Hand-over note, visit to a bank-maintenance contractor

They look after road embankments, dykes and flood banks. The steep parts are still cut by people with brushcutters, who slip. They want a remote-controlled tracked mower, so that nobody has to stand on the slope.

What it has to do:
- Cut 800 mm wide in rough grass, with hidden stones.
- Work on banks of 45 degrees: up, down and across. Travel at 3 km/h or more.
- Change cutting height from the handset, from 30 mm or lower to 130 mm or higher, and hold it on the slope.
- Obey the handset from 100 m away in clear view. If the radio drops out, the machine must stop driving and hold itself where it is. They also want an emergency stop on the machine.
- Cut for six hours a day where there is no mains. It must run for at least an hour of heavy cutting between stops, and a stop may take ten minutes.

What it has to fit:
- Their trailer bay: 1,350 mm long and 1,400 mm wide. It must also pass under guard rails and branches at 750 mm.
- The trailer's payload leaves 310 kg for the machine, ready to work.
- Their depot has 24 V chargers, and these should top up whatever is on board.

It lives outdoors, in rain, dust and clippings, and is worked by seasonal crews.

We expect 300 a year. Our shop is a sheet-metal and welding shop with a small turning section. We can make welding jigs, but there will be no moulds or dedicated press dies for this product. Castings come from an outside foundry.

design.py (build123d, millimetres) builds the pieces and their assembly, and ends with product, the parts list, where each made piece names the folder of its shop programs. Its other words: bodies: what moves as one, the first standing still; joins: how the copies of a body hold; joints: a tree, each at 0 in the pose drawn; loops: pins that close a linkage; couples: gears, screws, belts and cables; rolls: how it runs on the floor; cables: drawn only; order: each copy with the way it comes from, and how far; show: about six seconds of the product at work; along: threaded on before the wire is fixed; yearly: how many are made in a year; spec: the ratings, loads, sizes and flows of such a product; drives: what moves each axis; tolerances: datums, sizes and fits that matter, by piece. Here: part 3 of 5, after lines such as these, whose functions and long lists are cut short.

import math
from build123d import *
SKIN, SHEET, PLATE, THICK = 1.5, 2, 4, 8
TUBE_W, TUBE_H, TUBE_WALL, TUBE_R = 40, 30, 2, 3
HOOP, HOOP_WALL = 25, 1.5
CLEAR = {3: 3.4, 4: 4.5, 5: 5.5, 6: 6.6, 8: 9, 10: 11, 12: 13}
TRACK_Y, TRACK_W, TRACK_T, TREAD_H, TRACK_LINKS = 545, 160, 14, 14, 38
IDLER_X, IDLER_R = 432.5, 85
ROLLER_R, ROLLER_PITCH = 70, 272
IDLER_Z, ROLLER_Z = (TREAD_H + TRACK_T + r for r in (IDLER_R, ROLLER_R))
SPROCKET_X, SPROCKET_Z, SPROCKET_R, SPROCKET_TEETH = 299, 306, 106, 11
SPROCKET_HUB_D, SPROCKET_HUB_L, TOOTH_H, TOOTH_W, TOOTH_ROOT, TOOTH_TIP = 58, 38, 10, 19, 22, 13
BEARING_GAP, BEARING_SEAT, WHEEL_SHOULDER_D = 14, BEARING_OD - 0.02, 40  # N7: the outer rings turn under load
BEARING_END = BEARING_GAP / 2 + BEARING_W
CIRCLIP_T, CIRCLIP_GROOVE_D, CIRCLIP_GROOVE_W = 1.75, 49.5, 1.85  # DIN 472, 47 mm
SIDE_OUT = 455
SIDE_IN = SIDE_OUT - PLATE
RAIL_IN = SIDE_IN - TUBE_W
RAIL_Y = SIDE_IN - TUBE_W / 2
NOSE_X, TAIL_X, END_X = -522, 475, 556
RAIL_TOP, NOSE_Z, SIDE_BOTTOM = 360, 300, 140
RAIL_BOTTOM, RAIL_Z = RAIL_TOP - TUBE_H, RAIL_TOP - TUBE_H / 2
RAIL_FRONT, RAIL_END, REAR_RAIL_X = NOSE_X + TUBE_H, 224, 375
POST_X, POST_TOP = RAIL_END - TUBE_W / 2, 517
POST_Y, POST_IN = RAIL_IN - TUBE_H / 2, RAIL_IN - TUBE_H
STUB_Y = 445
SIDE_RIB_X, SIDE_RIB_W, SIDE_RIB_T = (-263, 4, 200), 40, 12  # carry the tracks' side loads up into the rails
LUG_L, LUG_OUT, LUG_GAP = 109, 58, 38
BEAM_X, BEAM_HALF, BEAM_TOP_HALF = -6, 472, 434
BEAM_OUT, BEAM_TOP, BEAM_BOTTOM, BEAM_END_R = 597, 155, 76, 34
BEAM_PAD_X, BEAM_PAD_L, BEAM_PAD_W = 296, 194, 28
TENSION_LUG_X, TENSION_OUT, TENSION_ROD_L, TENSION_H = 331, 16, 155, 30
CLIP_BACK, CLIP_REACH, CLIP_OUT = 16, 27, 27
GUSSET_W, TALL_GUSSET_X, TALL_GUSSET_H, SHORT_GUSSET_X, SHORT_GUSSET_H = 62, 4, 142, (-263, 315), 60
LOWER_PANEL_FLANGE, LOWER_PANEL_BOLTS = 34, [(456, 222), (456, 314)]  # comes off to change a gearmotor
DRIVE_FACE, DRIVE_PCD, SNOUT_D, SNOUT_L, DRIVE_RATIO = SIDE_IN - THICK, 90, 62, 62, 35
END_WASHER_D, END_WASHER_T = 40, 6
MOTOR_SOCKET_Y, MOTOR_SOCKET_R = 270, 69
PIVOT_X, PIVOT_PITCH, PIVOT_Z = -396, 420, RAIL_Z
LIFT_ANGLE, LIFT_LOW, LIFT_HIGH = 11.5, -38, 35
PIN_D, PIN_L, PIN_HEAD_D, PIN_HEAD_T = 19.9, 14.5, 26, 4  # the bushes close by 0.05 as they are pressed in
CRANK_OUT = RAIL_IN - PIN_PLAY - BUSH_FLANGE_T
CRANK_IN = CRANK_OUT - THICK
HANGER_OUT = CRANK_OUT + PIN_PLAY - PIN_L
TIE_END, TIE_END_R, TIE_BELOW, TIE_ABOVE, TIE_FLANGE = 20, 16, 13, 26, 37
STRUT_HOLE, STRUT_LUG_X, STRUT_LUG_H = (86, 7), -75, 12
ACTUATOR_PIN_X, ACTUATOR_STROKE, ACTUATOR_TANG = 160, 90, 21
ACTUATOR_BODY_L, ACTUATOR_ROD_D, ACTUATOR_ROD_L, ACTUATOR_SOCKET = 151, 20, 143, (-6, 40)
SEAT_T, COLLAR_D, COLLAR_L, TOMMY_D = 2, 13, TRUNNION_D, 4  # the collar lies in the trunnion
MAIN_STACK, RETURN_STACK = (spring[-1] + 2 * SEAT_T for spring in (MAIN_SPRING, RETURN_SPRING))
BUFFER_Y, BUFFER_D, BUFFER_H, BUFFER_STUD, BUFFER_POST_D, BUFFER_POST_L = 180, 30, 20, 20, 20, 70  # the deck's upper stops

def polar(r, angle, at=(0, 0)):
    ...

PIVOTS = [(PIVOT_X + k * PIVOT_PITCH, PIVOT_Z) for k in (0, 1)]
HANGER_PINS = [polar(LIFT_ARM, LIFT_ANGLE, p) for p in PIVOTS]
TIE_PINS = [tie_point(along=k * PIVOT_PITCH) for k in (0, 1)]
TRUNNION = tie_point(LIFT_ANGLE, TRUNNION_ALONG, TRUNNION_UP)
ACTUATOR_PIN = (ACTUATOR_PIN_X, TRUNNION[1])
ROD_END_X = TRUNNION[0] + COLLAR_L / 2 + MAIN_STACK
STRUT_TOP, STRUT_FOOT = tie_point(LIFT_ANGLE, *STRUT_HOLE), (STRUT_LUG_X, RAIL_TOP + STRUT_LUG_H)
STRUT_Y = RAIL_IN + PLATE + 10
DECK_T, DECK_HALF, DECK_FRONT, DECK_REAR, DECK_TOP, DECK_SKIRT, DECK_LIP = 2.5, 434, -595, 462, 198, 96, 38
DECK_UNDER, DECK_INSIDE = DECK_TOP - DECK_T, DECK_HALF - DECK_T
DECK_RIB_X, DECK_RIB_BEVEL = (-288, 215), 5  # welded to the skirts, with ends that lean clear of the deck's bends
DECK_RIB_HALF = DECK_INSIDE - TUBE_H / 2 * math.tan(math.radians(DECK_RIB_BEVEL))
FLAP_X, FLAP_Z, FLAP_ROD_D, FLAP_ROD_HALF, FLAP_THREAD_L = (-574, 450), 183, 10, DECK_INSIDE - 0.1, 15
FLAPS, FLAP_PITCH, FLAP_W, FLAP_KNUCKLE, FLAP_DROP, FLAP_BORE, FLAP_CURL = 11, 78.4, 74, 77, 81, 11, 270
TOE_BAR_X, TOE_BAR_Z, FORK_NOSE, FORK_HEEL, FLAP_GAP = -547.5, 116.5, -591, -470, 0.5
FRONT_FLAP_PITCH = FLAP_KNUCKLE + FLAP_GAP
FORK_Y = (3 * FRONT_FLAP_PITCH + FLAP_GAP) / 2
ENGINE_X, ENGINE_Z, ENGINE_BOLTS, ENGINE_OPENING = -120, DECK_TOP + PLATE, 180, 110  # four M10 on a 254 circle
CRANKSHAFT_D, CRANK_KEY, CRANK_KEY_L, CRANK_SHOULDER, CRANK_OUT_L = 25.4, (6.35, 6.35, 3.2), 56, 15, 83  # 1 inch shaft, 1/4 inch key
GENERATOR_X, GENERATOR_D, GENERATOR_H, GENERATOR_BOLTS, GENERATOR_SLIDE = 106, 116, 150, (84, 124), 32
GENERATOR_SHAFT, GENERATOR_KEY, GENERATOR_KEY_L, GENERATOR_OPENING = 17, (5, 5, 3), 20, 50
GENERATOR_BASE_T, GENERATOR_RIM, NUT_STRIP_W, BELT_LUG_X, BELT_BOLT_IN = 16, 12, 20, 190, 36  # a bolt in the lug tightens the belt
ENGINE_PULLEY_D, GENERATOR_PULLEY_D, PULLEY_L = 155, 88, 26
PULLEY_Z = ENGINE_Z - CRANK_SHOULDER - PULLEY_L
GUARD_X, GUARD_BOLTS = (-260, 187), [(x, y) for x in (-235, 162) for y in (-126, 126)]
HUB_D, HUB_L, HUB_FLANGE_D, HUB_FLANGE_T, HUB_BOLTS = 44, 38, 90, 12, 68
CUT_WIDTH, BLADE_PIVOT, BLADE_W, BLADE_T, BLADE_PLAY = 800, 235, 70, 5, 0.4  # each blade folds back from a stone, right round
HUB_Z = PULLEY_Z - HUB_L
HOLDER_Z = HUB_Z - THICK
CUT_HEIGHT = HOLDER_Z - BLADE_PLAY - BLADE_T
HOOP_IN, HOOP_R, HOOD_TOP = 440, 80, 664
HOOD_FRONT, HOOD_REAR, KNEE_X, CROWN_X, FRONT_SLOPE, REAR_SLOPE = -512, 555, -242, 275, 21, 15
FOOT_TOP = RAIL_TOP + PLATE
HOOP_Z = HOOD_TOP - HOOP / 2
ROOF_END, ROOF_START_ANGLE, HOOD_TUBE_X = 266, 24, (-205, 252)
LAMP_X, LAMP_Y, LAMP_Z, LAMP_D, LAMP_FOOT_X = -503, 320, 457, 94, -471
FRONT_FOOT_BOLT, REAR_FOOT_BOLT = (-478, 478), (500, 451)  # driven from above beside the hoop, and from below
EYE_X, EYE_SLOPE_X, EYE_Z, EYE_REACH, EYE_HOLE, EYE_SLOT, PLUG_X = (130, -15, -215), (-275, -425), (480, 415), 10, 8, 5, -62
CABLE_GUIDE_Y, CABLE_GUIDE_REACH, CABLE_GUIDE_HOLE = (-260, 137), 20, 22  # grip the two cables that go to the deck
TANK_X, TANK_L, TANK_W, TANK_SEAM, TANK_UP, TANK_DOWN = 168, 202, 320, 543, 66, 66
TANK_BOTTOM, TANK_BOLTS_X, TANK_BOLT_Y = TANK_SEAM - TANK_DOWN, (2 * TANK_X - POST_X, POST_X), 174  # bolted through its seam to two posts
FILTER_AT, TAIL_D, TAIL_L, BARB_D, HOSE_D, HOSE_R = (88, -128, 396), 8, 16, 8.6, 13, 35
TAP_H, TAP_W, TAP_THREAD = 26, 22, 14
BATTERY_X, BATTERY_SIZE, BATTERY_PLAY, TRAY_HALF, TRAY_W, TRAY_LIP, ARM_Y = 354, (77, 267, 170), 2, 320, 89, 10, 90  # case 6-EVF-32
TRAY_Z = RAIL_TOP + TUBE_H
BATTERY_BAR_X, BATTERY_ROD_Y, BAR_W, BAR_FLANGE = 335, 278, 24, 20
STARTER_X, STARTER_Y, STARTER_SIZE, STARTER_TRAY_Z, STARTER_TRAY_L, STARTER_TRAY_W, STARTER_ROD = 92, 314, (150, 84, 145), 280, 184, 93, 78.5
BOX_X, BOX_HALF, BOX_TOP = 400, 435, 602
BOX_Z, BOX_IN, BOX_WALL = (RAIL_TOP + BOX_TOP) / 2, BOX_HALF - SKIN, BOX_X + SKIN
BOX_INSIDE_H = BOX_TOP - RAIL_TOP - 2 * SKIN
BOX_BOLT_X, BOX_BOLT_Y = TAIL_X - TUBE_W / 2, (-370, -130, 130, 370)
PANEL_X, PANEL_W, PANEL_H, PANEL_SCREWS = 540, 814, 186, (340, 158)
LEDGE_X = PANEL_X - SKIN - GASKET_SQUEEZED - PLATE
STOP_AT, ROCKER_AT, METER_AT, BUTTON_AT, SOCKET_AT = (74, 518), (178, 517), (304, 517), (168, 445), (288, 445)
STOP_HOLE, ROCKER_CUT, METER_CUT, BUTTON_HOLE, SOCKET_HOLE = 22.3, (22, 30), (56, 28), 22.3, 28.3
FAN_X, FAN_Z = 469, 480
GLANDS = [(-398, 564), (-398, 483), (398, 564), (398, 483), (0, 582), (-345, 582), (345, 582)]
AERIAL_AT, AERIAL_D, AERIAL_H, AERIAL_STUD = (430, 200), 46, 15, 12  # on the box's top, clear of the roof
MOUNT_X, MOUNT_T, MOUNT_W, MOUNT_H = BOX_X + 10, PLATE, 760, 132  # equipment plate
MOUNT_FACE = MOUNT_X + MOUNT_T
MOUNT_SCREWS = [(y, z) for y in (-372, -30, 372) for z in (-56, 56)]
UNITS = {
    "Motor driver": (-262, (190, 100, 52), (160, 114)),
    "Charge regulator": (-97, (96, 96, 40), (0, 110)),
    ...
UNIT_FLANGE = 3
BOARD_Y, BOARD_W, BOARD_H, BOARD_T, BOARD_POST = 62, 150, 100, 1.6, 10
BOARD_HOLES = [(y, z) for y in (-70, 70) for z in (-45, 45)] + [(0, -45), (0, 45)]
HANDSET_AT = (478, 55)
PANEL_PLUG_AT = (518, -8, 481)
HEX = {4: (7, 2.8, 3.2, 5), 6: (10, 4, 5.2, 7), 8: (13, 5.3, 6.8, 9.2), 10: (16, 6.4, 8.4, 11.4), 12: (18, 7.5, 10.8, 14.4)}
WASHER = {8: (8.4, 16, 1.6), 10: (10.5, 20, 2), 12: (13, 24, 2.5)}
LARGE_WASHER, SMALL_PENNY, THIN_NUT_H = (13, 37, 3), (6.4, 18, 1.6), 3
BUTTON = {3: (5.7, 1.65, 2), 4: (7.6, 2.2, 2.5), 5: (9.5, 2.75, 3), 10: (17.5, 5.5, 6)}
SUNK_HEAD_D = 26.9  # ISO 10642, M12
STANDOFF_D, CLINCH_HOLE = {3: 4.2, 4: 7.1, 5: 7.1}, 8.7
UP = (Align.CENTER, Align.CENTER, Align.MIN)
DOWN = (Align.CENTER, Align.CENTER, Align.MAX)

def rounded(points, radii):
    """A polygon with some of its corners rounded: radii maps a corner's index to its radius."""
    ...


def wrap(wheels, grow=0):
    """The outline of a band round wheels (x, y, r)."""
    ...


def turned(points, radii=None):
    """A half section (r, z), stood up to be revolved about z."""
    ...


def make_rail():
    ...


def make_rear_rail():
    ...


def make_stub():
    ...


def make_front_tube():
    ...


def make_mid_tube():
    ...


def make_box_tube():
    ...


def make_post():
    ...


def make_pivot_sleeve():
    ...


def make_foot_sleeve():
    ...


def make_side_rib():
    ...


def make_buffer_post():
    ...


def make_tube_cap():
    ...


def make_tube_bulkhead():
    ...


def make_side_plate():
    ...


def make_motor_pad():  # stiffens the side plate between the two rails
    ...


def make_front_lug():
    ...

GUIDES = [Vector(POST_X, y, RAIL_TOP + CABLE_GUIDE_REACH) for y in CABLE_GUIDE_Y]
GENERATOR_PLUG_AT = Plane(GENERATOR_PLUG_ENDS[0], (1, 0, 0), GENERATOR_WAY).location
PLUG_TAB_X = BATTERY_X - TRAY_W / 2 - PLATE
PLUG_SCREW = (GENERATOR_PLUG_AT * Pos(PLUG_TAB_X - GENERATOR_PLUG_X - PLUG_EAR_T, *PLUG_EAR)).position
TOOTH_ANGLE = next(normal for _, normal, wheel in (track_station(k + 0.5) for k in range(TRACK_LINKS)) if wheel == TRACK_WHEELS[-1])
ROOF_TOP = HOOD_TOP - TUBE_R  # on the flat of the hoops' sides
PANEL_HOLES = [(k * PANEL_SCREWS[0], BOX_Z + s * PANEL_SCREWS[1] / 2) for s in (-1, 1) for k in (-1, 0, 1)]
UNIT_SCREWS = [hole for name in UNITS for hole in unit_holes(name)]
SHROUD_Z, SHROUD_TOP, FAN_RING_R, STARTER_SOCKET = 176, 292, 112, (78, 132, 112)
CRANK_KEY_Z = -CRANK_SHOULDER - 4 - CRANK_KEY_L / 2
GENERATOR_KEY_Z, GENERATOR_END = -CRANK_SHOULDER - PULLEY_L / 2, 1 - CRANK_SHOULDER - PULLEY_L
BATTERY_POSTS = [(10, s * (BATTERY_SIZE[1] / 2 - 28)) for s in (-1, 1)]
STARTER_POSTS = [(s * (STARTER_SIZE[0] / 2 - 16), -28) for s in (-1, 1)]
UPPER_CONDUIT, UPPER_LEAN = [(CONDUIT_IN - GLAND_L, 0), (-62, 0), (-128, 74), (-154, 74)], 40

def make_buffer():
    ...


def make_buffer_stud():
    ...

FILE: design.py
def make_rocker_frame():
    with BuildPart() as part:
        Box(ROCKER_CUT[0] + 3, ROCKER_CUT[1] + 3, 2.5, align=UP)
        Box(ROCKER_CUT[0] - 0.2, ROCKER_CUT[1] - 0.2, 24, align=DOWN)
        add(snap_barbs(ROCKER_CUT))
    return part.part


def snap_barbs(cut):
    """The two sprung catches that hold a snap-in part behind the panel."""
    with BuildPart(mode=Mode.PRIVATE) as part:
        with BuildSketch(Plane.XZ):
            Polygon((cut[0] / 2 + 0.5, -SKIN), (-cut[0] / 2 - 0.5, -SKIN), (1 - cut[0] / 2, -10), (cut[0] / 2 - 1, -10), align=None)
        extrude(amount=4, both=True)
    return part.part


def make_rocker():
    with BuildPart() as part:
        with BuildSketch(Plane.YZ):
            Polygon((-13, 2.5), (13, 2.5), (13, 4), (0, 5), (-13, 9), align=None)
        extrude(amount=9, both=True)
    return part.part


def make_meter():
    with BuildPart() as part:
        Box(METER_CUT[0] + 6, METER_CUT[1] + 6, 2.5, align=UP)
        Box(METER_CUT[0] - 0.2, METER_CUT[1] - 0.2, 20, align=DOWN)
        add(snap_barbs(METER_CUT))
        add(make_meter_glass(), mode=Mode.SUBTRACT)
        with Locations((0, 0, 2)):
            Box(METER_CUT[0] - 3, METER_CUT[1] - 1, 1, align=UP, mode=Mode.SUBTRACT)
    return part.part


def make_meter_glass():
    with BuildPart() as part:
        with Locations((0, 0, 1.2)):
            Box(METER_CUT[0], METER_CUT[1] + 2, 0.8, align=UP)
    return part.part


def make_start_button():
    with BuildPart() as part:
        revolve(turned([(0, -32), (9, -32), (9, -14), (11, -14), (11, 0), (17, 0), (17, 4), (15, 6), (15, 18), (12, 18), (12, 16), (10, 16), (10, 21),
            (0, 21)]), Axis.Z)
    return part.part


def make_socket():  # with its cap hanging on a strap
    with BuildPart() as part:
        revolve(turned([(0, -30), (14, -30), (14, 0), (20, 0), (20, 8), (17, 10), (17, 30), (14, 32), (14, 52), (10, 52), (10, 30), (0, 30)]), Axis.Z)
        with BuildSketch():
            add(wrap([(0, 0, 19), (-12, -30, 16)]))
        extrude(amount=5)
        with Locations((0, -28, 40)):
            Box(8, 32, 2.5)
        with Locations((0, -46, 44)):
            Cylinder(13, 18, rotation=(30, 0, 0))
    return part.part


def make_fan_guard():
    wire = 1.8
    with BuildPart() as part:
        with BuildSketch(Plane.XZ):
            with Locations(*[(r, wire + 0.6) for r in range(6, 49, 7)]):
                RegularPolygon(wire / 2 + 0.1, 6)
        revolve(axis=Axis.Z)
        with Locations((0, 0, wire / 2)), PolarLocations(0, 2, 45, 180):
            Box(FAN_P * math.sqrt(2), wire, wire)
        with GridLocations(FAN_P, FAN_P, 2, 2):
            Cylinder(4.2, wire, align=UP)
            Hole(CLEAR[4] / 2)
    return part.part


def make_handset():
    with BuildPart() as part:
        with BuildSketch():
            add(rounded([(-74, -88), (40, -88), (74, -62), (74, 62), (40, 88), (-74, 88)], {0: 26, 1: 30, 2: 14, 3: 14, 4: 30, 5: 26}))
        extrude(amount=52)
        fillet(part.edges().group_by(Axis.Z)[-1] + part.edges().group_by(Axis.Z)[0], 11)
        with Locations((-26, 0, 52)), GridLocations(0, 92, 1, 2):
            Cylinder(27, 8, mode=Mode.SUBTRACT)
        with Locations((42, 0, 52)):
            Box(32, 62, 2, mode=Mode.SUBTRACT)
    return part.part


def make_handset_stick():
    with BuildPart() as part:
        revolve(turned([(0, 0), (24, 0), (24, 2), (3, 6), (3, 16), (5, 16), (5, 28), (0, 28)]), Axis.Z)
    return part.part


def make_grommet(hole, cable_d):
    r, bore, lip = hole / 2, cable_d / 2, 1.5
    with BuildPart() as part:
        revolve(turned([(bore, -lip), (r + lip, -lip), (r + lip, 0), (r, 0), (r, SHEET), (r + lip, SHEET), (r + lip, SHEET + lip),
            (bore, SHEET + lip)]), Axis.Z)
    return part.part


def make_plug():
    with BuildPart() as part:
        Box(44, 14, 12)
        with Locations((-12, 0, -7)):
            Box(14, 6, 3)
    return part.part


# ================================================================ standard parts
def hexagon(flats, h):
    r = flats / math.sqrt(3)
    with BuildPart(mode=Mode.PRIVATE) as part:
        with BuildSketch():
            RegularPolygon(r, 6)
        extrude(amount=h)
        c = (r - flats / 2) * 0.6
        revolve(turned([(0, 0), (r + 0.1, 0), (r + 0.1, h - c), (flats / 2 - 0.1, h), (0, h)]), Axis.Z, mode=Mode.INTERSECT)
    return part.part


def make_bolt(d, length):
    with BuildPart() as part:
        Cylinder(d / 2, length, align=DOWN)
        chamfer(part.edges().sort_by(Axis.Z)[0], 0.6)
        add(hexagon(*HEX[d][:2]))
    return part.part


def make_nut(d, h=None, lock=False):
    flats, _, plain, tall = HEX[d]
    with BuildPart() as part:
        add(hexagon(flats, h or plain))
        if lock:
            Cylinder(0.45 * flats, tall, align=UP)
        Hole(d / 2)
    return part.part


def make_button_screw(d, length):
    head, h, key = BUTTON[d]
    with BuildPart() as part:
        revolve(turned([(0, -length), (d / 2, -length), (d / 2, 0), (head / 2, 0), (head / 2, 0.15 * h), (0.4 * head, 0.65 * h), (0.26 * head, h),
            (0, h)]), Axis.Z)
        with BuildSketch(Plane.XY.offset(h)):
            RegularPolygon(key / 2, 6, major_radius=False)
        extrude(amount=-0.6 * h, mode=Mode.SUBTRACT)
    return part.part


def make_sunk_screw(length):  # ISO 10642, M12
    with BuildPart() as part:
        revolve(turned([(0, -length), (4.8, -length), (6, 1.2 - length), (6, 6 - SUNK_HEAD_D / 2), (SUNK_HEAD_D / 2, 0), (0, 0)]), Axis.Z)
        with BuildSketch():
            RegularPolygon(4, 6, major_radius=False)
        extrude(amount=-4.3, mode=Mode.SUBTRACT)
    return part.part


def make_cap_screw(length):  # ISO 4762, M6
    with BuildPart() as part:
        revolve(turned([(0, -length), (2.4, -length), (3, 0.6 - length), (3, 0), (5, 0), (5, 5.4), (4.5, 6), (0, 6)]), Axis.Z)
        with BuildSketch(Plane.XY.offset(6)):
            RegularPolygon(2.5, 6, major_radius=False)
        extrude(amount=-3.3, mode=Mode.SUBTRACT)
    return part.part


def make_shoulder_screw(length):  # ISO 7379, 8 mm shoulder, M6
    with BuildPart() as part:
        revolve(turned([(0, -length - 11), (3, -length - 11), (3, -length), (3.99, -length), (3.99, 0), (6.5, 0), (6.5, 5.5), (0, 5.5)]), Axis.Z)
        with BuildSketch(Plane.XY.offset(5.5)):
            RegularPolygon(2, 6, major_radius=False)
        extrude(amount=-3.3, mode=Mode.SUBTRACT)
    return part.part


def make_pivot_screw(length):  # DIN 923, 8 mm shoulder, M6
    with BuildPart() as part:
        revolve(turned([(0, -length - 9), (3, -length - 9), (3, -length), (3.99, -length), (3.99, 0), (6.5, 0), (6.5, 3.1), (0, 3.1)]), Axis.Z)
        with Locations((0, 0, 3.1)):
            Box(13, 1.6, 1.5, align=DOWN, mode=Mode.SUBTRACT)
    return part.part


def make_rod(d, length):
    with BuildPart() as part:
        Cylinder(d / 2, length, align=DOWN)
        chamfer(part.edges().filter_by(GeomType.CIRCLE), 0.5)
    return part.part


def make_clinch_nut():
    with BuildPart() as part:
        Cylinder(5.5, 4, align=UP)
        Cylinder(CLINCH_HOLE / 2, 0.9, align=DOWN)
        Hole(3)
    return part.part


def make_circlip():
    with BuildPart() as part:
        with BuildSketch():
            Circle(CIRCLIP_GROOVE_D / 2 - 0.01)
            Circle(CIRCLIP_GROOVE_D / 2 - 4.4, mode=Mode.SUBTRACT)
            Rectangle(7.3, CIRCLIP_GROOVE_D, align=(Align.CENTER, Align.MAX), mode=Mode.SUBTRACT)
        extrude(amount=CIRCLIP_T)
    return part.part


# Emergency stop button, 22 mm
ESTOP_D = 22  # threaded body in the hole
ESTOP_COLLAR = 29.5  # collar diameter
ESTOP_COLLAR_H = 11  # collar height
ESTOP_HEAD = 40  # mushroom head diameter
ESTOP_HEAD_H = 19  # head height
ESTOP_RISE = 39  # head's top above the panel, without a key
ESTOP_TRAVEL = 5  # travel to the latch
ESTOP_PANEL = SKIN + 1  # panel thickness that it is drawn for
ESTOP_MAX_PANEL = 5  # thickest panel
ESTOP_NUT = 29  # fixing ring diameter
ESTOP_NUT_H = 6  # fixing ring height
ESTOP_DEEP = 47  # depth behind the panel's front, without solder tabs
ESTOP_BLOCK_W = 10  # width of one contact block
ESTOP_BLOCK_L = 38  # length of the contact blocks
ESTOP_BLOCKS = 2  # contact blocks side by side
ESTOP_SCREW = 5.5  # head of a terminal screw, turned from behind


def make_emergency_stop_body():
    with BuildPart() as body:
        Cylinder(ESTOP_COLLAR / 2, ESTOP_COLLAR_H, align=(Align.CENTER, Align.CENTER, Align.MIN))
        fillet(body.edges().group_by(Axis.Z)[-1], 1.2)
        Cylinder(ESTOP_D / 2, ESTOP_MAX_PANEL + ESTOP_NUT_H + 2, rotation=(180, 0, 0), align=(Align.CENTER, Align.CENTER, Align.MIN))
        with Locations((0, 0, ESTOP_COLLAR_H)):
            Cylinder(0.41 * ESTOP_D + 0.15, 2 * ESTOP_TRAVEL + 2, mode=Mode.SUBTRACT)  # the head's stem slides here
    return body.part


def make_emergency_stop_head():
    with BuildPart() as head:
        with Locations((0, 0, ESTOP_RISE - ESTOP_HEAD_H / 2)):
            Cylinder(ESTOP_HEAD / 2, ESTOP_HEAD_H)
        fillet(head.edges().group_by(Axis.Z)[-1], 0.5 * ESTOP_HEAD_H)
        fillet(head.edges().group_by(Axis.Z)[0], 1.5)
        with Locations((0, 0, ESTOP_COLLAR_H - 0.8)):
            Cylinder(0.41 * ESTOP_D, ESTOP_RISE - ESTOP_COLLAR_H - 2, align=(Align.CENTER, Align.CENTER, Align.MIN))
        with BuildSketch(Plane.XY.offset(ESTOP_RISE)):  # arrows that show the way to turn
            for a in (0, 120, 240):
                SlotArc(CenterArc((0, 0), 0.19 * ESTOP_HEAD, a, 60), 0.035 * ESTOP_HEAD)
                with Locations(Location((0.19 * ESTOP_HEAD * math.cos(math.radians(a)), 0.19 * ESTOP_HEAD * math.sin(math.radians(a)), 0), (0, 0, a + 30))):
                    RegularPolygon(0.07 * ESTOP_HEAD, 3)
        extrude(amount=-0.7, mode=Mode.SUBTRACT)
    return head.part


def make_emergency_stop_nut():
    with BuildPart() as nut:
        with Locations((0, 0, -ESTOP_PANEL - ESTOP_NUT_H / 2)):
            Cylinder(ESTOP_NUT / 2, ESTOP_NUT_H)
            with PolarLocations(ESTOP_NUT / 2, 12):
                Cylinder(0.05 * ESTOP_NUT, ESTOP_NUT_H, mode=Mode.SUBTRACT)
            Cylinder(ESTOP_D / 2, ESTOP_NUT_H, mode=Mode.SUBTRACT)
    return nut.part


def make_emergency_stop_contacts():
    top = -ESTOP_MAX_PANEL - ESTOP_NUT_H - 2
    with BuildPart() as contacts:
        with Locations((0, 0, top - 3)):
            Box(ESTOP_COLLAR, ESTOP_COLLAR, 6)  # coupling on the body's end
        fillet(contacts.edges().filter_by(Axis.Z), 2)
        with Locations((0, 0, (top - 6 - ESTOP_DEEP) / 2)):
            with GridLocations(ESTOP_BLOCK_W, 0, ESTOP_BLOCKS, 1):
                Box(ESTOP_BLOCK_W - 0.3, ESTOP_BLOCK_L, ESTOP_DEEP + top - 6)
        with GridLocations(ESTOP_BLOCK_W, ESTOP_BLOCK_L, ESTOP_BLOCKS, 2):
            with Locations((0, 0, 8 - ESTOP_DEEP)):
                Box(4.5, 12, 4.5, mode=Mode.SUBTRACT)  # the wire goes in at the block's end
        with GridLocations(ESTOP_BLOCK_W, ESTOP_BLOCK_L - 10, ESTOP_BLOCKS, 2):
            with Locations((0, 0, -ESTOP_DEEP)):
                Cylinder(ESTOP_SCREW / 2 + 0.5, 6, mode=Mode.SUBTRACT)
            with Locations((0, 0, 2.2 - ESTOP_DEEP)):
                Cylinder(ESTOP_SCREW / 2, 2.4)  # terminal screw, sunk
            with Locations((0, 0, 1 - ESTOP_DEEP)):
                Box(ESTOP_SCREW, 1, 1.6, mode=Mode.SUBTRACT)
    return contacts.part


# Axial fan, 92 mm
FAN_S = 92  # side of the square frame
FAN_T = 25  # depth of the frame
FAN_P = 82.5  # pitch of the four screw holes
FAN_HOLE = 4.3  # screw hole
FAN_FL = 4  # thickness of each of the two flanges
FAN_BORE = 88.2  # air duct's inner diameter
FAN_HUB = 37  # rotor hub's diameter
FAN_BLADES = 7  # blades
FAN_ARMS = 4  # struts that hold the motor
FAN_ARM = 3  # depth of the struts
FAN_WIRE = 1.4  # lead's outer diameter


def make_fan_frame():
    with BuildPart() as frame:
        with BuildSketch(Plane.XY, Plane.XY.offset(FAN_T - FAN_FL)):
            RectangleRounded(FAN_S, FAN_S, (FAN_S - FAN_P) * 0.42)
        extrude(amount=FAN_FL)
        with Locations((0, 0, FAN_T / 2)):
            Cylinder(FAN_S / 2 - 0.2, FAN_T)
            Cylinder(FAN_BORE / 2, FAN_T, mode=Mode.SUBTRACT)
        with Locations((0, 0, FAN_ARM / 2)):
            Cylinder(FAN_HUB / 2, FAN_ARM)  # motor's base, with the circuit board inside
        reach = (FAN_BORE + 1 - FAN_HUB) / 2 + 1
        for k in range(FAN_ARMS):
            with Locations(Location((0, 0, 0), (0, 0, 360 / FAN_ARMS * k - 90)) * Location((FAN_HUB / 2 - 1 + reach / 2, 0, FAN_ARM / 2))):
                Box(reach, 2 * FAN_WIRE + 1.4, FAN_ARM)
        with Locations(*[(x, y, FAN_T / 2) for x in (-FAN_P / 2, FAN_P / 2) for y in (-FAN_P / 2, FAN_P / 2)]):
            Cylinder(FAN_HOLE / 2, FAN_T, mode=Mode.SUBTRACT)
        with Locations((0, -FAN_HUB / 2 + 1 - FAN_S / 2, FAN_WIRE / 2)):
            Box(2 * FAN_WIRE + 0.1, FAN_S, FAN_WIRE + 0.1, mode=Mode.SUBTRACT)  # the leads' channel, out through the flange
    return frame.part


def make_fan_rotor():
    low, high = FAN_ARM + 0.4, FAN_T - 0.5
    tall, tip = high - low - 0.8, FAN_BORE / 2 - 0.012 * FAN_S - 0.1
    with BuildPart() as blade:
        for r, lean in ((FAN_HUB / 2 - 0.6, 48), (tip + 2, 28)):
            c, s = math.cos(math.radians(lean)), math.sin(math.radians(lean))
            half = tall / s / 2 * 0.94
            with BuildSketch(Plane((r, 0, (low + high) / 2), (0, c, s), (1, 0, 0))):
                with BuildLine():
                    ThreePointArc((-half, 0), (0, half * 0.14 + 0.5 + FAN_S / 150), (half, 0))
                    ThreePointArc((half, 0), (0, half * 0.14), (-half, 0))
                make_face()
        loft()
        with Locations((0, 0, (low + high) / 2)):
            Cylinder(tip, high - low, mode=Mode.INTERSECT)
    with BuildPart() as rotor:
        with Locations((0, 0, (low + high) / 2)):
            Cylinder(FAN_HUB / 2, high - low)
        fillet(rotor.edges().group_by(Axis.Z)[-1], FAN_HUB * 0.04)
        for k in range(FAN_BLADES):
            add(blade.part.rotate(Axis.Z, 360 / FAN_BLADES * k))
    return rotor.part


# ================================================================ where the copies stand (left side first)
X, Y, Z = Vector(1, 0, 0), Vector(0, 1, 0), Vector(0, 0, 1)
SIDES = (-1, 1)


def at(point, z=Z, x=None):
    """The piece's origin at point, its z axis along z and its x axis along x."""
    return Location(Plane(point, x or (Y if abs(z.X) > 0.9 else X), z))


def slant(angle):
    return Vector(math.cos(math.radians(angle)), 0, math.sin(math.radians(angle)))


def fore_aft(s, inner, t, point=(0, 0), angle=0):
    """An upright plate of thickness t on side s, its inner face at that distance from the middle."""
    return at((point[0], inner + t if s > 0 else -inner, point[1]), -Y, slant(angle))


def outward(s, y, point, way=1, x=None):
    """Along the transverse axis through point (x, z), at the distance y from the middle on side s."""
    return at((point[0], s * y, point[1]), Y * (s * way), x)


def on_panel(point, out=0):
    return at((PANEL_X + out, *point), X)


def on_mount(y, z, out=0):
    return at((MOUNT_FACE + out, y, BOX_Z + z), X)


def spanning(x, half, z):
    return at((x, -half, z), Z, Y)


IDLERS = [(-IDLER_X, IDLER_Z), (IDLER_X, IDLER_Z)]
ROLLERS = [(BEAM_X + k * ROLLER_PITCH / 2, ROLLER_Z) for k in (-1, 1)]
AXLES = [(s, p) for s in SIDES for p in IDLERS + ROLLERS]
SPROCKET = (SPROCKET_X, SPROCKET_Z)
BEAM_IN = 2 * TRACK_Y - BEAM_OUT
TENSIONERS = [(s, k) for s in SIDES for k in (-1, 1)]  # side; front or rear
DRIVE_BOLTS = [(s, polar(DRIVE_PCD / 2, 45 + 90 * k, SPROCKET)) for s in SIDES for k in range(4)]
STRUT_WAY = Vector(STRUT_FOOT[0] - STRUT_TOP[0], 0, STRUT_FOOT[1] - STRUT_TOP[1]).normalized()
SPRING_FRONT = TRUNNION[0] - COLLAR_L / 2 - RETURN_STACK + SEAT_T
ENGINE, GENERATOR = Pos(ENGINE_X, 0, ENGINE_Z), Pos(GENERATOR_X, 0, ENGINE_Z)
ENGINE_FEET = [(ENGINE_X + a * ENGINE_BOLTS / 2, b * ENGINE_BOLTS / 2) for a in SIDES for b in SIDES]
GENERATOR_FEET = [(GENERATOR_X + a * GENERATOR_BOLTS[0] / 2, b * GENERATOR_BOLTS[1] / 2) for a in SIDES for b in SIDES]
BLADE_PIVOTS = [(ENGINE_X, s * BLADE_PIVOT) for s in SIDES]
FLAP_ROW = range(-(FLAPS // 2), FLAPS // 2 + 1)
FLAP_PLACES = [(FLAP_X[0], k * FRONT_FLAP_PITCH + math.copysign(PLATE + FLAP_GAP, k) * (abs(k) > 1)) for k in FLAP_ROW]
FLAP_PLACES += [(FLAP_X[1], k * FLAP_PITCH) for k in FLAP_ROW]
FRONT_FEET, REAR_FEET = ([(x, s * y) for s in SIDES] for x, y in (FRONT_FOOT_BOLT, REAR_FOOT_BOLT))
TANK_BOLTS = [(x, s * TANK_BOLT_Y) for s in SIDES for x in TANK_BOLTS_X]
BATTERY_Z, STARTER_Z = TRAY_Z + SHEET, STARTER_TRAY_Z + SHEET
BATTERY_TOP, STARTER_TOP = BATTERY_Z + BATTERY_SIZE[2], STARTER_Z + STARTER_SIZE[2]
HOLD_DOWNS = [(BATTERY_BAR_X, s * BATTERY_ROD_Y, TRAY_Z, BATTERY_TOP + SHEET)
    for s in SIDES] + [(STARTER_X + s * STARTER_ROD, STARTER_Y, STARTER_TRAY_Z, STARTER_TOP + PLATE) for s in SIDES]
BATTERY_Y = (BATTERY_SIZE[1] + PLATE) / 2 + BATTERY_PLAY
POSTS = [  # minus and plus of each battery, with the way that the lead leaves
    *[(Vector(BATTERY_X + x, s * BATTERY_Y + y, BATTERY_TOP + 8), Y * -math.copysign(1, s * BATTERY_Y + y)) for s in SIDES for x, y in BATTERY_POSTS],
    *[(Vector(STARTER_X + x, STARTER_Y + y, STARTER_TOP + 8), -Y) for x, y in STARTER_POSTS[::-1]],
]
TAP = Vector(TANK_X, 0, TANK_BOTTOM)
BUFFER_TOP = RAIL_BOTTOM - BUFFER_POST_L
ENGINE_SOCKET = Vector(ENGINE_X, 0, ENGINE_Z) + STARTER_SOCKET
FAN_SCREWS = [(FAN_X + a * FAN_P / 2, FAN_Z + b * FAN_P / 2) for a in SIDES for b in SIDES]
HOOP_Y, PLUG_Z = HOOP_IN + HOOP / 2, HOOD_TOP - HOOP - EYE_REACH
SLOPE_IN = slant(FRONT_SLOPE - 90)
CABLE_EYES = [  # on the inner face of a hoop, from the rear to the front, with the way that each points
    *[(Pos(x, 0, HOOD_TOP - HOOP), -Z) for x in EYE_X],
    *[(Pos(Vector(x, 0, HOOP_Z - (KNEE_X - x) * math.tan(math.radians(FRONT_SLOPE))) + SLOPE_IN * (HOOP / 2)), SLOPE_IN) for x in EYE_SLOPE_X],
    *[(Pos(HOOD_FRONT + HOOP, 0, z), X) for z in EYE_Z],
]

AT = {
    # chassis weldment
    "Side plate": [fore_aft(s, SIDE_IN, PLATE) for s in SIDES],
    "Motor pad": [fore_aft(s, DRIVE_FACE, THICK) for s in SIDES],

    "Rail": [Pos(RAIL_FRONT, s * RAIL_Y, RAIL_Z) for s in SIDES],
    "Rear rail": [Pos(REAR_RAIL_X, s * RAIL_Y, RAIL_Z) for s in SIDES],
    "Rail stub": [at((TAIL_X, s * STUB_Y, RAIL_Z), Z * -s) for s in SIDES],
    "Pivot sleeve": [outward(s, RAIL_IN, p) for s in SIDES for p in PIVOTS],
    "Foot sleeve": [Pos(x, y, RAIL_BOTTOM) for x, y in REAR_FEET],
    "Side rib": [Pos(x, s * (SIDE_IN - SIDE_RIB_T / 2), SIDE_BOTTOM) for s in SIDES for x in SIDE_RIB_X],
    "Buffer post": [at((POST_X, s * BUFFER_Y, BUFFER_TOP), -Z) for s in SIDES],
    **{name: [Pos(POST_X, s * BUFFER_Y, BUFFER_TOP - BUFFER_H) for s in SIDES] for name in ("Deck buffer", "Deck buffer stud, thread lock")},
    "Front tube": [spanning(NOSE_X + TUBE_H / 2, SIDE_IN, (RAIL_TOP + NOSE_Z) / 2)],
    "Mid tube": [spanning(POST_X, POST_IN, RAIL_Z)],
    "Box tube": [spanning(x, RAIL_IN, RAIL_Z) for x in (REAR_RAIL_X + TUBE_W / 2, BOX_BOLT_X)],
    "Post": [at((POST_X, s * POST_Y, RAIL_BOTTOM), Y, Z) for s in SIDES],
    "Tube cap": [Pos(POST_X, s * POST_Y, POST_TOP) for s in SIDES] + [at((END_X - PLATE, s * STUB_Y, RAIL_Z), X) for s in SIDES],
    "Tube bulkhead": [place for s in SIDES for place in (at((RAIL_END - PLATE, s * RAIL_Y, RAIL_Z), X), Pos(POST_X, s * POST_Y, RAIL_BOTTOM))],
    "Front lug": [at((NOSE_X, s * SIDE_OUT, RAIL_TOP - drop - PLATE * (s > 0)), Z * s) for s in SIDES for drop in (0, LUG_GAP)],
    "Track beam": [at((BEAM_X, 0, 0), Z, X * s) for s in SIDES],
    "Beam leg": [fore_aft(s, BEAM_IN, PLATE, (BEAM_X, 0)) for s in SIDES],
    "Beam pad": [Pos(BEAM_PAD_X, s * (BEAM_OUT - BEAM_PAD_W / 2 - 1), BEAM_TOP) for s in SIDES],
    "Tall gusset": [at((TALL_GUSSET_X - s * PLATE / 2, s * SIDE_OUT, BEAM_TOP), X * s, Y * s) for s in SIDES],
    "Short gusset": [at((x - s * PLATE / 2, s * SIDE_OUT, BEAM_TOP), X * s, Y * s) for s in SIDES for x in SHORT_GUSSET_X],
    "Tension lug": [at((BEAM_X + k * TENSION_LUG_X - THICK / 2, s * BEAM_OUT, IDLER_Z), X, Z * -s) for s, k in TENSIONERS],
    "Actuator lug": [fore_aft(s, y, PLATE, (POST_X - TUBE_W / 2, ACTUATOR_PIN[1]), 90) for s in SIDES for y in (POST_IN, RAIL_IN - PLATE)],
    "Strut lug": [fore_aft(s, RAIL_IN, PLATE, (STRUT_LUG_X, RAIL_TOP)) for s in SIDES],
    "Lamp tab": [at((RAIL_FRONT, s * LAMP_Y, RAIL_TOP - PLATE), Z, -Y) for s in SIDES],
    "Lower panel": [Pos(0, 0, 0)],
    "Lower panel clinch nut": [outward(s, SIDE_IN - SHEET, p, -1) for s in SIDES for p in LOWER_PANEL_BOLTS],
    "Lower panel bolt, thread lock": [outward(s, SIDE_OUT, p) for s in SIDES for p in LOWER_PANEL_BOLTS],
    "Cable guide": [at((POST_X, y, RAIL_TOP), X) for y in CABLE_GUIDE_Y],
    "Generator grommet": [at(GUIDES[0], X)],
    "Guide grommet": [at(GUIDES[1], X)],
    "Tank post": [at((POST_X, s * TANK_BOLT_Y, RAIL_TOP), Y, Z) for s in SIDES],
    "Tank strap": [Pos(TANK_X, s * TANK_BOLT_Y, TANK_SEAM - THICK) for s in SIDES],
    "Battery arm": [Pos(RAIL_END - TUBE_W, s * ARM_Y, RAIL_TOP + TUBE_H / 2) for s in SIDES],
    "Battery tray": [at((BATTERY_X, 0, TRAY_Z), Z, Y)],
    "Tray divider": [at((BATTERY_X, 0, BATTERY_Z), -Y)],
    "Plug tab": [at((PLUG_TAB_X, PLUG_SCREW.Y, TRAY_Z + 2 * SHEET), X)],
    "Tray clinch nut": [at((x, y, floor), -Z) for x, y, floor, top in HOLD_DOWNS],
    "Starter tray": [Pos(STARTER_X, STARTER_Y, STARTER_TRAY_Z)],
    # running gear
    "Track": [Pos(0, s * TRACK_Y, 0) for s in SIDES],
    "Idler": [outward(s, TRACK_Y, p) for s in SIDES for p in IDLERS],
    "Roller": [outward(s, TRACK_Y, p) for s in SIDES for p in ROLLERS],
    "Axle": [outward(s, TRACK_Y, p) for s, p in AXLES],
    "Bearing inner ring, sealed 2RS": [outward(s, TRACK_Y + y, p) for s, p in AXLES for y in (-BEARING_END, BEARING_GAP / 2)],
    "Bearing outer ring, sealed 2RS": [outward(s, TRACK_Y + y, p) for s, p in AXLES for y in (-BEARING_END, BEARING_GAP / 2)],
    "Bearing spacer": [outward(s, TRACK_Y - BEARING_GAP / 2, p) for s, p in AXLES],
    "Circlip": [outward(s, TRACK_Y + BEARING_END + 0.15, p) for s, p in AXLES],
    "Axle sleeve": [outward(s, TRACK_Y + k * BEARING_END, p, k) for s, p in AXLES for k in (-1, 1)],
    "Inner axle washer": [outward(s, BEAM_IN, p, -1) for s, p in AXLES],
    "Inner axle bolt, thread lock": [outward(s, BEAM_IN - WASHER[12][2], p, -1) for s, p in AXLES],
    "Roller washer": [outward(s, BEAM_OUT, p) for s in SIDES for p in ROLLERS],
    "Idler washer": [outward(s, BEAM_OUT + PLATE, p) for s in SIDES for p in IDLERS],
    "Outer axle bolt, thread lock": [outward(s, BEAM_OUT + (PLATE + WASHER[12][2] if p in IDLERS else LARGE_WASHER[2]), p) for s, p in AXLES],
    "Tension clip": [outward(s, BEAM_OUT, (k * IDLER_X, IDLER_Z), x=X * -k) for s, k in TENSIONERS],
    "Tension rod": [at((k * (IDLER_X - CLIP_REACH + PLATE + 1), s * (BEAM_OUT + TENSION_OUT), IDLER_Z), X * k) for s, k in TENSIONERS],
    "Tension lock nut": [at((k * (IDLER_X - CLIP_REACH), s * (BEAM_OUT + TENSION_OUT), IDLER_Z), X * -k, Z) for s, k in TENSIONERS],
    "Tension nut": [at((BEAM_X + k * TENSION_LUG_X + j * THICK / 2, s * (BEAM_OUT + TENSION_OUT), IDLER_Z), X * j, Z) for s, k in TENSIONERS
        for j in (-1, 1)],
    **{name: [outward(s, DRIVE_FACE, SPROCKET) for s in SIDES] for name in ("Reducer case", "Track motor rotor", "Track motor brake")},
    "Track motor stator": [outward(s, DRIVE_FACE, SPROCKET, x=Z) for s in SIDES],
    "Motor plug": [outward(s, MOTOR_SOCKET_Y, (SPROCKET_X, SPROCKET_Z + MOTOR_SOCKET_R)) for s in SIDES],
    "Reducer output": [outward(s, DRIVE_FACE, SPROCKET, x=slant(TOOTH_ANGLE)) for s in SIDES],
    "Reducer bolt, thread lock": [outward(s, SIDE_OUT, p) for s, p in DRIVE_BOLTS],
    "Sprocket": [at((SPROCKET_X, s * TRACK_Y, SPROCKET_Z), -Y, slant(TOOTH_ANGLE)) for s in SIDES],
    "End washer": [outward(s, TRACK_Y + SPROCKET_HUB_L / 2, SPROCKET) for s in SIDES] + [at((GENERATOR_X, 0, PULLEY_Z), -Z)],
    "End bolt, thread lock": [outward(s, TRACK_Y + SPROCKET_HUB_L / 2 + END_WASHER_T, SPROCKET) for s in SIDES]
        + [at((GENERATOR_X, 0, PULLEY_Z - END_WASHER_T), -Z)],
    # deck lift
    "Crank": [fore_aft(s, CRANK_IN, THICK, p, LIFT_ANGLE) for s in SIDES for p in PIVOTS],
    "Crank bush": [place for s in SIDES for p, t, h in zip(PIVOTS, TIE_PINS, HANGER_PINS)
        for place in (outward(s, CRANK_OUT, p, -1), outward(s, CRANK_OUT, t, -1), outward(s, CRANK_IN, h))],
    "Crank pin": [outward(s, RAIL_IN - PIN_L, p, -1) for s in SIDES for p in PIVOTS],
    "Crank bolt, thread lock": [outward(s, SIDE_IN, p) for s in SIDES for p in PIVOTS],
    "Tie pin": [outward(s, RAIL_IN - PIN_L, p, -1) for s in SIDES for p in TIE_PINS],
    "Tie washer": [outward(s, RAIL_IN + PLATE, p) for s in SIDES for p in TIE_PINS],
    "Tie bolt, thread lock": [outward(s, RAIL_IN + PLATE + WASHER[10][2], p) for s in SIDES for p in TIE_PINS],
    "Hanger pin": [outward(s, HANGER_OUT + PIN_L, p) for s in SIDES for p in HANGER_PINS],
    "Hanger bolt, thread lock": [outward(s, HANGER_OUT - THICK, p, -1) for s in SIDES for p in HANGER_PINS],
    "Tie bar": [at((TIE_PINS[0][0] + PIVOT_PITCH / 2, s * RAIL_IN, TIE_PINS[0][1]), Z, X * s) for s in SIDES],
    "Cheek": [fore_aft(s, y, PLATE, (TRUNNION[0], TIE_PINS[0][1] + TIE_ABOVE)) for s in SIDES for y in (POST_IN, RAIL_IN - PLATE)],
    "Trunnion": [outward(s, POST_Y, TRUNNION) for s in SIDES],
    "Lift actuator": [Pos(ACTUATOR_PIN_X, s * POST_Y, ACTUATOR_PIN[1]) for s in SIDES],
    "Lift actuator rod": [at((ROD_END_X, s * POST_Y, TRUNNION[1]), -X) for s in SIDES],
    "Actuator plug": [at((ACTUATOR_PIN_X + ACTUATOR_SOCKET[0], s * POST_Y, ACTUATOR_PIN[1] + ACTUATOR_SOCKET[1]), X) for s in SIDES],
    "Actuator screw": [outward(s, RAIL_IN, ACTUATOR_PIN) for s in SIDES],
    "Actuator nut": [outward(s, POST_IN, ACTUATOR_PIN, -1) for s in SIDES],
    "Push rod, thread lock": [at((TRUNNION[0], s * POST_Y, TRUNNION[1]), -X, Z) for s in SIDES],
    "Spring seat": [at((x, s * POST_Y, TRUNNION[1]), -X) for s in SIDES
        for x in (ROD_END_X, TRUNNION[0] + COLLAR_L / 2 + SEAT_T, TRUNNION[0] - COLLAR_L / 2, SPRING_FRONT)],
    "Main spring": [at((ROD_END_X - SEAT_T, s * POST_Y, TRUNNION[1]), -X) for s in SIDES],
    "Return spring": [at((SPRING_FRONT, s * POST_Y, TRUNNION[1]), X) for s in SIDES],
    "Push rod nut": [at((SPRING_FRONT - SEAT_T, s * POST_Y, TRUNNION[1]), -X) for s in SIDES],
    "Gas spring cylinder": [at((STRUT_TOP[0], s * STRUT_Y, STRUT_TOP[1]), STRUT_WAY, Y.cross(STRUT_WAY)) for s in SIDES],
    "Gas spring rod": [at((STRUT_FOOT[0], s * STRUT_Y, STRUT_FOOT[1]), -STRUT_WAY, Y.cross(STRUT_WAY)) for s in SIDES],
    "Strut screw, thread lock": [outward(s, RAIL_IN + PLATE + 20, p) for s in SIDES for p in (STRUT_TOP, STRUT_FOOT)],
    "Strut nut": [outward(s, RAIL_IN, p, -1) for s in SIDES for p in (STRUT_TOP, STRUT_FOOT)],
    # deck
    "Deck": [Pos(0, 0, 0)],
    "Deck rib": [spanning(x, DECK_RIB_HALF, DECK_UNDER - TUBE_H / 2) for x in DECK_RIB_X],
    "Engine seat": [Pos(0, 0, DECK_TOP)],
    "Toe bar": [spanning(TOE_BAR_X, DECK_INSIDE, TOE_BAR_Z)],
    "Rod fork": [fore_aft(s, FORK_Y, PLATE) for s in SIDES],
    "Belt lug": [at((BELT_LUG_X, 0, DECK_TOP), X)],
    "Hanger": [fore_aft(s, HANGER_OUT - THICK, THICK, p) for s in SIDES for p in HANGER_PINS],
    "Flap": [at((x, y, FLAP_Z), Z, X if x > 0 else -X) for x, y in FLAP_PLACES],
    "Flap rod": [at((x, 0, FLAP_Z), Y) for x in FLAP_X],
    "Flap rod washer": [outward(s, DECK_HALF, (x, FLAP_Z)) for s in SIDES for x in FLAP_X],
    "Flap rod bolt, thread lock": [outward(s, DECK_HALF + SMALL_PENNY[2], (x, FLAP_Z)) for s in SIDES for x in FLAP_X],
    **{name: [ENGINE] for name in ("Engine crankcase", "Engine shroud", "Engine fan screen", "Engine air filter", "Engine silencer", "Engine crankshaft")},
    "Engine fan ring": [ENGINE * Pos(0, 0, SHROUD_TOP + 20)],
    "Engine plug": [at(ENGINE_SOCKET, X)],
    "Engine bolt, thread lock": [at((x, y, DECK_UNDER), -Z) for x, y in ENGINE_FEET],
    "Generator stator": [GENERATOR],
    "Generator rotor": [GENERATOR],
    "Generator washer": [Pos(x, y, ENGINE_Z + GENERATOR_BASE_T) for x, y in GENERATOR_FEET],
    "Generator bolt, thread lock": [Pos(x, y, ENGINE_Z + GENERATOR_BASE_T + WASHER[8][2]) for x, y in GENERATOR_FEET],
    "Nut strip": [Pos(GENERATOR_X, s * GENERATOR_BOLTS[1] / 2, DECK_UNDER - THICK) for s in SIDES],
    "Belt tension bolt, thread lock": [at((BELT_LUG_X + THICK, 0, ENGINE_Z + GENERATOR_BASE_T / 2), X)],
    "Generator plug": [GENERATOR_PLUG_AT],
    "Plug screw, nylon patch": [at(PLUG_SCREW, -X)],
    "Generator key": [GENERATOR * at((GENERATOR_SHAFT / 2 - GENERATOR_KEY[2], 0, GENERATOR_KEY_Z), X, Z)],
    "Crankshaft key": [ENGINE * at((CRANKSHAFT_D / 2 - CRANK_KEY[2], 0, CRANK_KEY_Z), X, Z)],
    "Engine pulley": [Pos(ENGINE_X, 0, PULLEY_Z)],
    "Generator pulley": [Pos(GENERATOR_X, 0, PULLEY_Z)],
    "V-belt": [Pos(0, 0, PULLEY_Z + PULLEY_L / 2)],
    "Deck clinch nut": [Pos(x, y, DECK_TOP) for x, y in GUARD_BOLTS],
    "Belt guard": [Pos(0, 0, 0)],
    "Guard bolt, thread lock": [at((x, y, DECK_UNDER - SKIN), -Z) for x, y in GUARD_BOLTS],
    "Cutter hub": [Pos(ENGINE_X, 0, HUB_Z)],
    "Blade holder": [Pos(ENGINE_X, 0, HOLDER_Z)],
    "Holder bolt, thread lock": [at((ENGINE_X, s * HUB_BOLTS / 2, HOLDER_Z), -Z) for s in SIDES],
    "Centre washer": [Pos(ENGINE_X, 0, HOLDER_Z)],
    "Centre bolt, thread lock": [at((ENGINE_X, 0, HOLDER_Z - PLATE), -Z)],
    "Blade": [at((ENGINE_X, 0, CUT_HEIGHT), Z, Y * s) for s in SIDES],
    "Blade journal": [Pos(x, y, HOLDER_Z) for x, y in BLADE_PIVOTS],
    "Blade bolt": [at((x, y, CUT_HEIGHT - PLATE), -Z) for x, y in BLADE_PIVOTS],
    "Blade nut": [Pos(x, y, HUB_Z) for x, y in BLADE_PIVOTS],
    # hood
    "Hoop": [Pos(0, s * HOOP_Y, 0) for s in SIDES],
    "Hood tube": [spanning(x, HOOP_IN, ROOF_TOP - SKIN - HOOP / 2) for x in HOOD_TUBE_X],
    "Roof": [Pos(0, 0, 0)],
    "Grille": [at((HOOD_FRONT + TUBE_R, 0, 0), X)],
    "Front foot": [at((0, 0, RAIL_TOP + PLATE * (s < 0)), Z * s) for s in SIDES],
    "Rear foot": [at((0, 0, RAIL_TOP + PLATE * (s < 0)), Z * s) for s in SIDES],
    "Cable eye": [at(place.position + Y * (s * HOOP_Y), (Y * -s).cross(way), Y * -s) for s in SIDES for place, way in CABLE_EYES],
    "Grommet": [at(place.position + Y * (s * HOOP_Y) + way * EYE_REACH, (Y * -s).cross(way), Y) for s in SIDES for place, way in CABLE_EYES],
    "Front hood bolt": [Pos(x, y, FOOT_TOP) for x, y in FRONT_FEET],
    "Rear hood bolt": [at((x, y, RAIL_BOTTOM), -Z) for x, y in REAR_FEET],
    "Hood nut": [at((x, y, RAIL_TOP - PLATE), -Z) for x, y in FRONT_FEET] + [Pos(x, y, FOOT_TOP) for x, y in REAR_FEET],
    "Lamp": [Pos(LAMP_X, s * LAMP_Y, LAMP_Z) for s in SIDES],
    "Lamp lens": [at((LAMP_X, s * LAMP_Y, LAMP_Z), -X) for s in SIDES],
    "Lamp bolt": [at((LAMP_FOOT_X, s * LAMP_Y, RAIL_TOP - PLATE), -Z) for s in SIDES],
    "Lamp nut": [Pos(LAMP_FOOT_X, s * LAMP_Y, RAIL_TOP + 3) for s in SIDES],
    "Lamp plug": [Pos(PLUG_X, s * HOOP_Y, PLUG_Z) for s in SIDES],
    # tank and batteries
    "Fuel tank": [Pos(TANK_X, 0, TANK_SEAM)],
    "Tank cap": [Pos(TANK_X, 0, TANK_SEAM + TANK_UP)],
    "Tank bolt, thread lock": [Pos(x, y, TANK_SEAM + SHEET) for x, y in TANK_BOLTS],
    "Fuel tap": [Pos(TAP)],
    "Fuel tap lever": [Pos(TAP)],
    "Fuel filter": [at(FILTER_AT, X)],
    "Fuel hose": [Pos(0, 0, 0)],
    "Hose clip": [at(TAP - Z * (TAP_H + 4), -Z), at(Vector(FILTER_AT) + X * 18.5, X)],
    "Battery": [Pos(BATTERY_X, s * BATTERY_Y, BATTERY_Z) for s in SIDES],
    "Battery bar": [at((BATTERY_BAR_X, 0, BATTERY_TOP), Z, Y)],
    "Starter battery": [Pos(STARTER_X, STARTER_Y, STARTER_Z)],
    "Starter bar": [Pos(STARTER_X, STARTER_Y, STARTER_TOP)],
    "Battery rod": [Pos(x, y, top + 14) for x, y, floor, top in HOLD_DOWNS[:2]],
    "Starter rod": [Pos(x, y, top + 12) for x, y, floor, top in HOLD_DOWNS[2:]],
    "Battery rod nut": [Pos(x, y, top) for x, y, floor, top in HOLD_DOWNS],
    "Minus terminal": [at(p, Z, way) for p, way in POSTS[::2]],
    "Plus terminal": [at(p, Z, way) for p, way in POSTS[1:2]],
    "Terminal fuse": [at(p, Z, way) for p, way in POSTS[3::2]],
    # control box
    "Box shell": [Pos(0, 0, 0)],
    "Fan end": [fore_aft(-1, BOX_IN, SKIN)],
    "Box end": [fore_aft(1, BOX_IN, SKIN)],
    "Frame bar": [spanning(END_X - HOOP / 2, BOX_IN, BOX_Z + k * (BOX_INSIDE_H - HOOP) / 2) for k in (-1, 1)],
    "Frame upright": [at((END_X - HOOP / 2, s * (BOX_IN - HOOP / 2), BOX_Z - BOX_INSIDE_H / 2 + HOOP), Y, Z) for s in SIDES],
    "Panel ledge": [at((LEDGE_X, 0, 0), X)],
    "Panel standoff": [at((LEDGE_X, y, z), X) for y, z in PANEL_HOLES],
    "Panel gasket": [at((LEDGE_X + PLATE, 0, 0), X)],
    "Panel plug": [Pos(PANEL_PLUG_AT)],
    "Box clinch nut": [Pos(BOX_BOLT_X, y, RAIL_TOP + SKIN) for y in BOX_BOLT_Y],
    "Box bolt, thread lock": [at((BOX_BOLT_X, y, RAIL_TOP - TUBE_WALL), -Z) for y in BOX_BOLT_Y],
    "Plate standoff": [at((BOX_X, y, BOX_Z + z), X) for y, z in MOUNT_SCREWS],
    "Equipment plate": [on_mount(0, 0, -MOUNT_T)],
    "Plate screw, nylon patch": [on_mount(y, z) for y, z in MOUNT_SCREWS],
    **{name: [on_mount(unit[0], 0)] for name, unit in UNITS.items()},
    "Unit screw, nylon patch": [on_mount(y, z, UNIT_FLANGE) for y, z in UNIT_SCREWS],
    "Board standoff": [on_mount(BOARD_Y + y, z, -MOUNT_T) for y, z in BOARD_HOLES],
    "Relay board": [on_mount(BOARD_Y, 0, BOARD_POST - MOUNT_T)],
    "Board screw, nylon patch": [on_mount(BOARD_Y + y, z, BOARD_POST - MOUNT_T + BOARD_T) for y, z in BOARD_HOLES],
    "Conduit fitting": [at((BOX_X, y, z), -X) for y, z in GLANDS[:4]],
    "Twin gland": [at((BOX_X, y, z), -X) for y, z in GLANDS[4:5]],
    "Generator gland": [at((BOX_X, *GLANDS[5]), -X)],
    "Cable gland": [at((BOX_X, *GLANDS[6]), -X)],
    "Upper conduit": [Pos(BOX_X, *GLANDS[2 * i]) * Rot(-s * UPPER_LEAN, 0, 0) for i, s in enumerate(SIDES)],
    "Lower conduit": [Pos(BOX_X, *GLANDS[2 * i + 1]) for i, s in enumerate(SIDES)],
    "Gland lock nut": [at((BOX_WALL, y, z), X) for y, z in GLANDS],
    "Aerial": [Pos(*AERIAL_AT, BOX_TOP)],
    "Aerial nut": [at((*AERIAL_AT, BOX_TOP - SKIN), -Z)],
    "Fan frame": [outward(-1, BOX_IN - FAN_T, (FAN_X, FAN_Z))],
    "Fan rotor": [outward(-1, BOX_IN - FAN_T, (FAN_X, FAN_Z))],
    "Fan guard": [outward(-1, BOX_HALF, (FAN_X, FAN_Z))],
    "Fan screw": [outward(-1, BOX_HALF + 1.8, p) for p in FAN_SCREWS],
    "Fan nut": [outward(-1, BOX_IN - FAN_FL, p, -1) for p in FAN_SCREWS],
    "Control panel": [on_panel((0, 0), -SKIN)],
    "Panel screw, nylon patch": [on_panel(p) for p in PANEL_HOLES],
    "Stop disc": [on_panel(STOP_AT)],
    **{f"Emergency stop button {part}": [on_panel(STOP_AT, 1)] for part in ("body", "head", "nut", "contacts")},
    "Power switch": [on_panel(ROCKER_AT)],
    "Power switch rocker": [on_panel(ROCKER_AT)],
    "Voltmeter": [on_panel(METER_AT)],
    "Voltmeter window": [on_panel(METER_AT)],
    "Start button": [on_panel(BUTTON_AT)],
    "Start button nut": [at((PANEL_X - SKIN, *BUTTON_AT), -X)],
    "Charging socket": [on_panel(SOCKET_AT)],
    "Charging socket nut": [at((PANEL_X - SKIN, *SOCKET_AT), -X)],
    "Handset": [Pos(*HANDSET_AT, BOX_TOP)],
    "Handset stick": [Pos(HANDSET_AT[0] - 26, HANDSET_AT[1] + s * 46, BOX_TOP + 48) for s in SIDES],
}


def placed(name, piece):
    return [place * piece for place in AT[name]]


if __name__ == "__main__":
    assembly = Compound(children=[
        *placed("Side plate", make_side_plate()),  # Side plate
        *placed("Motor pad", make_motor_pad()),  # Motor pad
        *placed("Rail", make_rail()),  # Rail
        *placed("Rear rail", make_rear_rail()),  # Rear rail
        *placed("Rail stub", make_stub()),  # Rail stub
        *placed("Pivot sleeve", make_pivot_sleeve()),  # Pivot sleeve
        *placed("Foot sleeve", make_foot_sleeve()),  # Foot sleeve
        *placed("Side rib", make_side_rib()),  # Side rib
        *placed("Buffer post", make_buffer_post()),  # Buffer post
        *placed("Deck buffer", make_buffer()),  # Deck buffer
        *placed("Deck buffer stud, thread lock", make_buffer_stud()),  # Deck buffer stud, thread lock
        *placed("Front tube", make_front_tube()),  # Front tube
        *placed("Mid tube", make_mid_tube()),  # Mid tube
        *placed("Box tube", make_box_tube()),  # Box tube
        *placed("Post", make_post()),  # Post
        *placed("Tube cap", make_tube_cap()),  # Tube cap
        *placed("Tube bulkhead", make_tube_bulkhead()),  # Tube bulkhead
        *placed("Front lug", make_front_lug()),  # Front lug
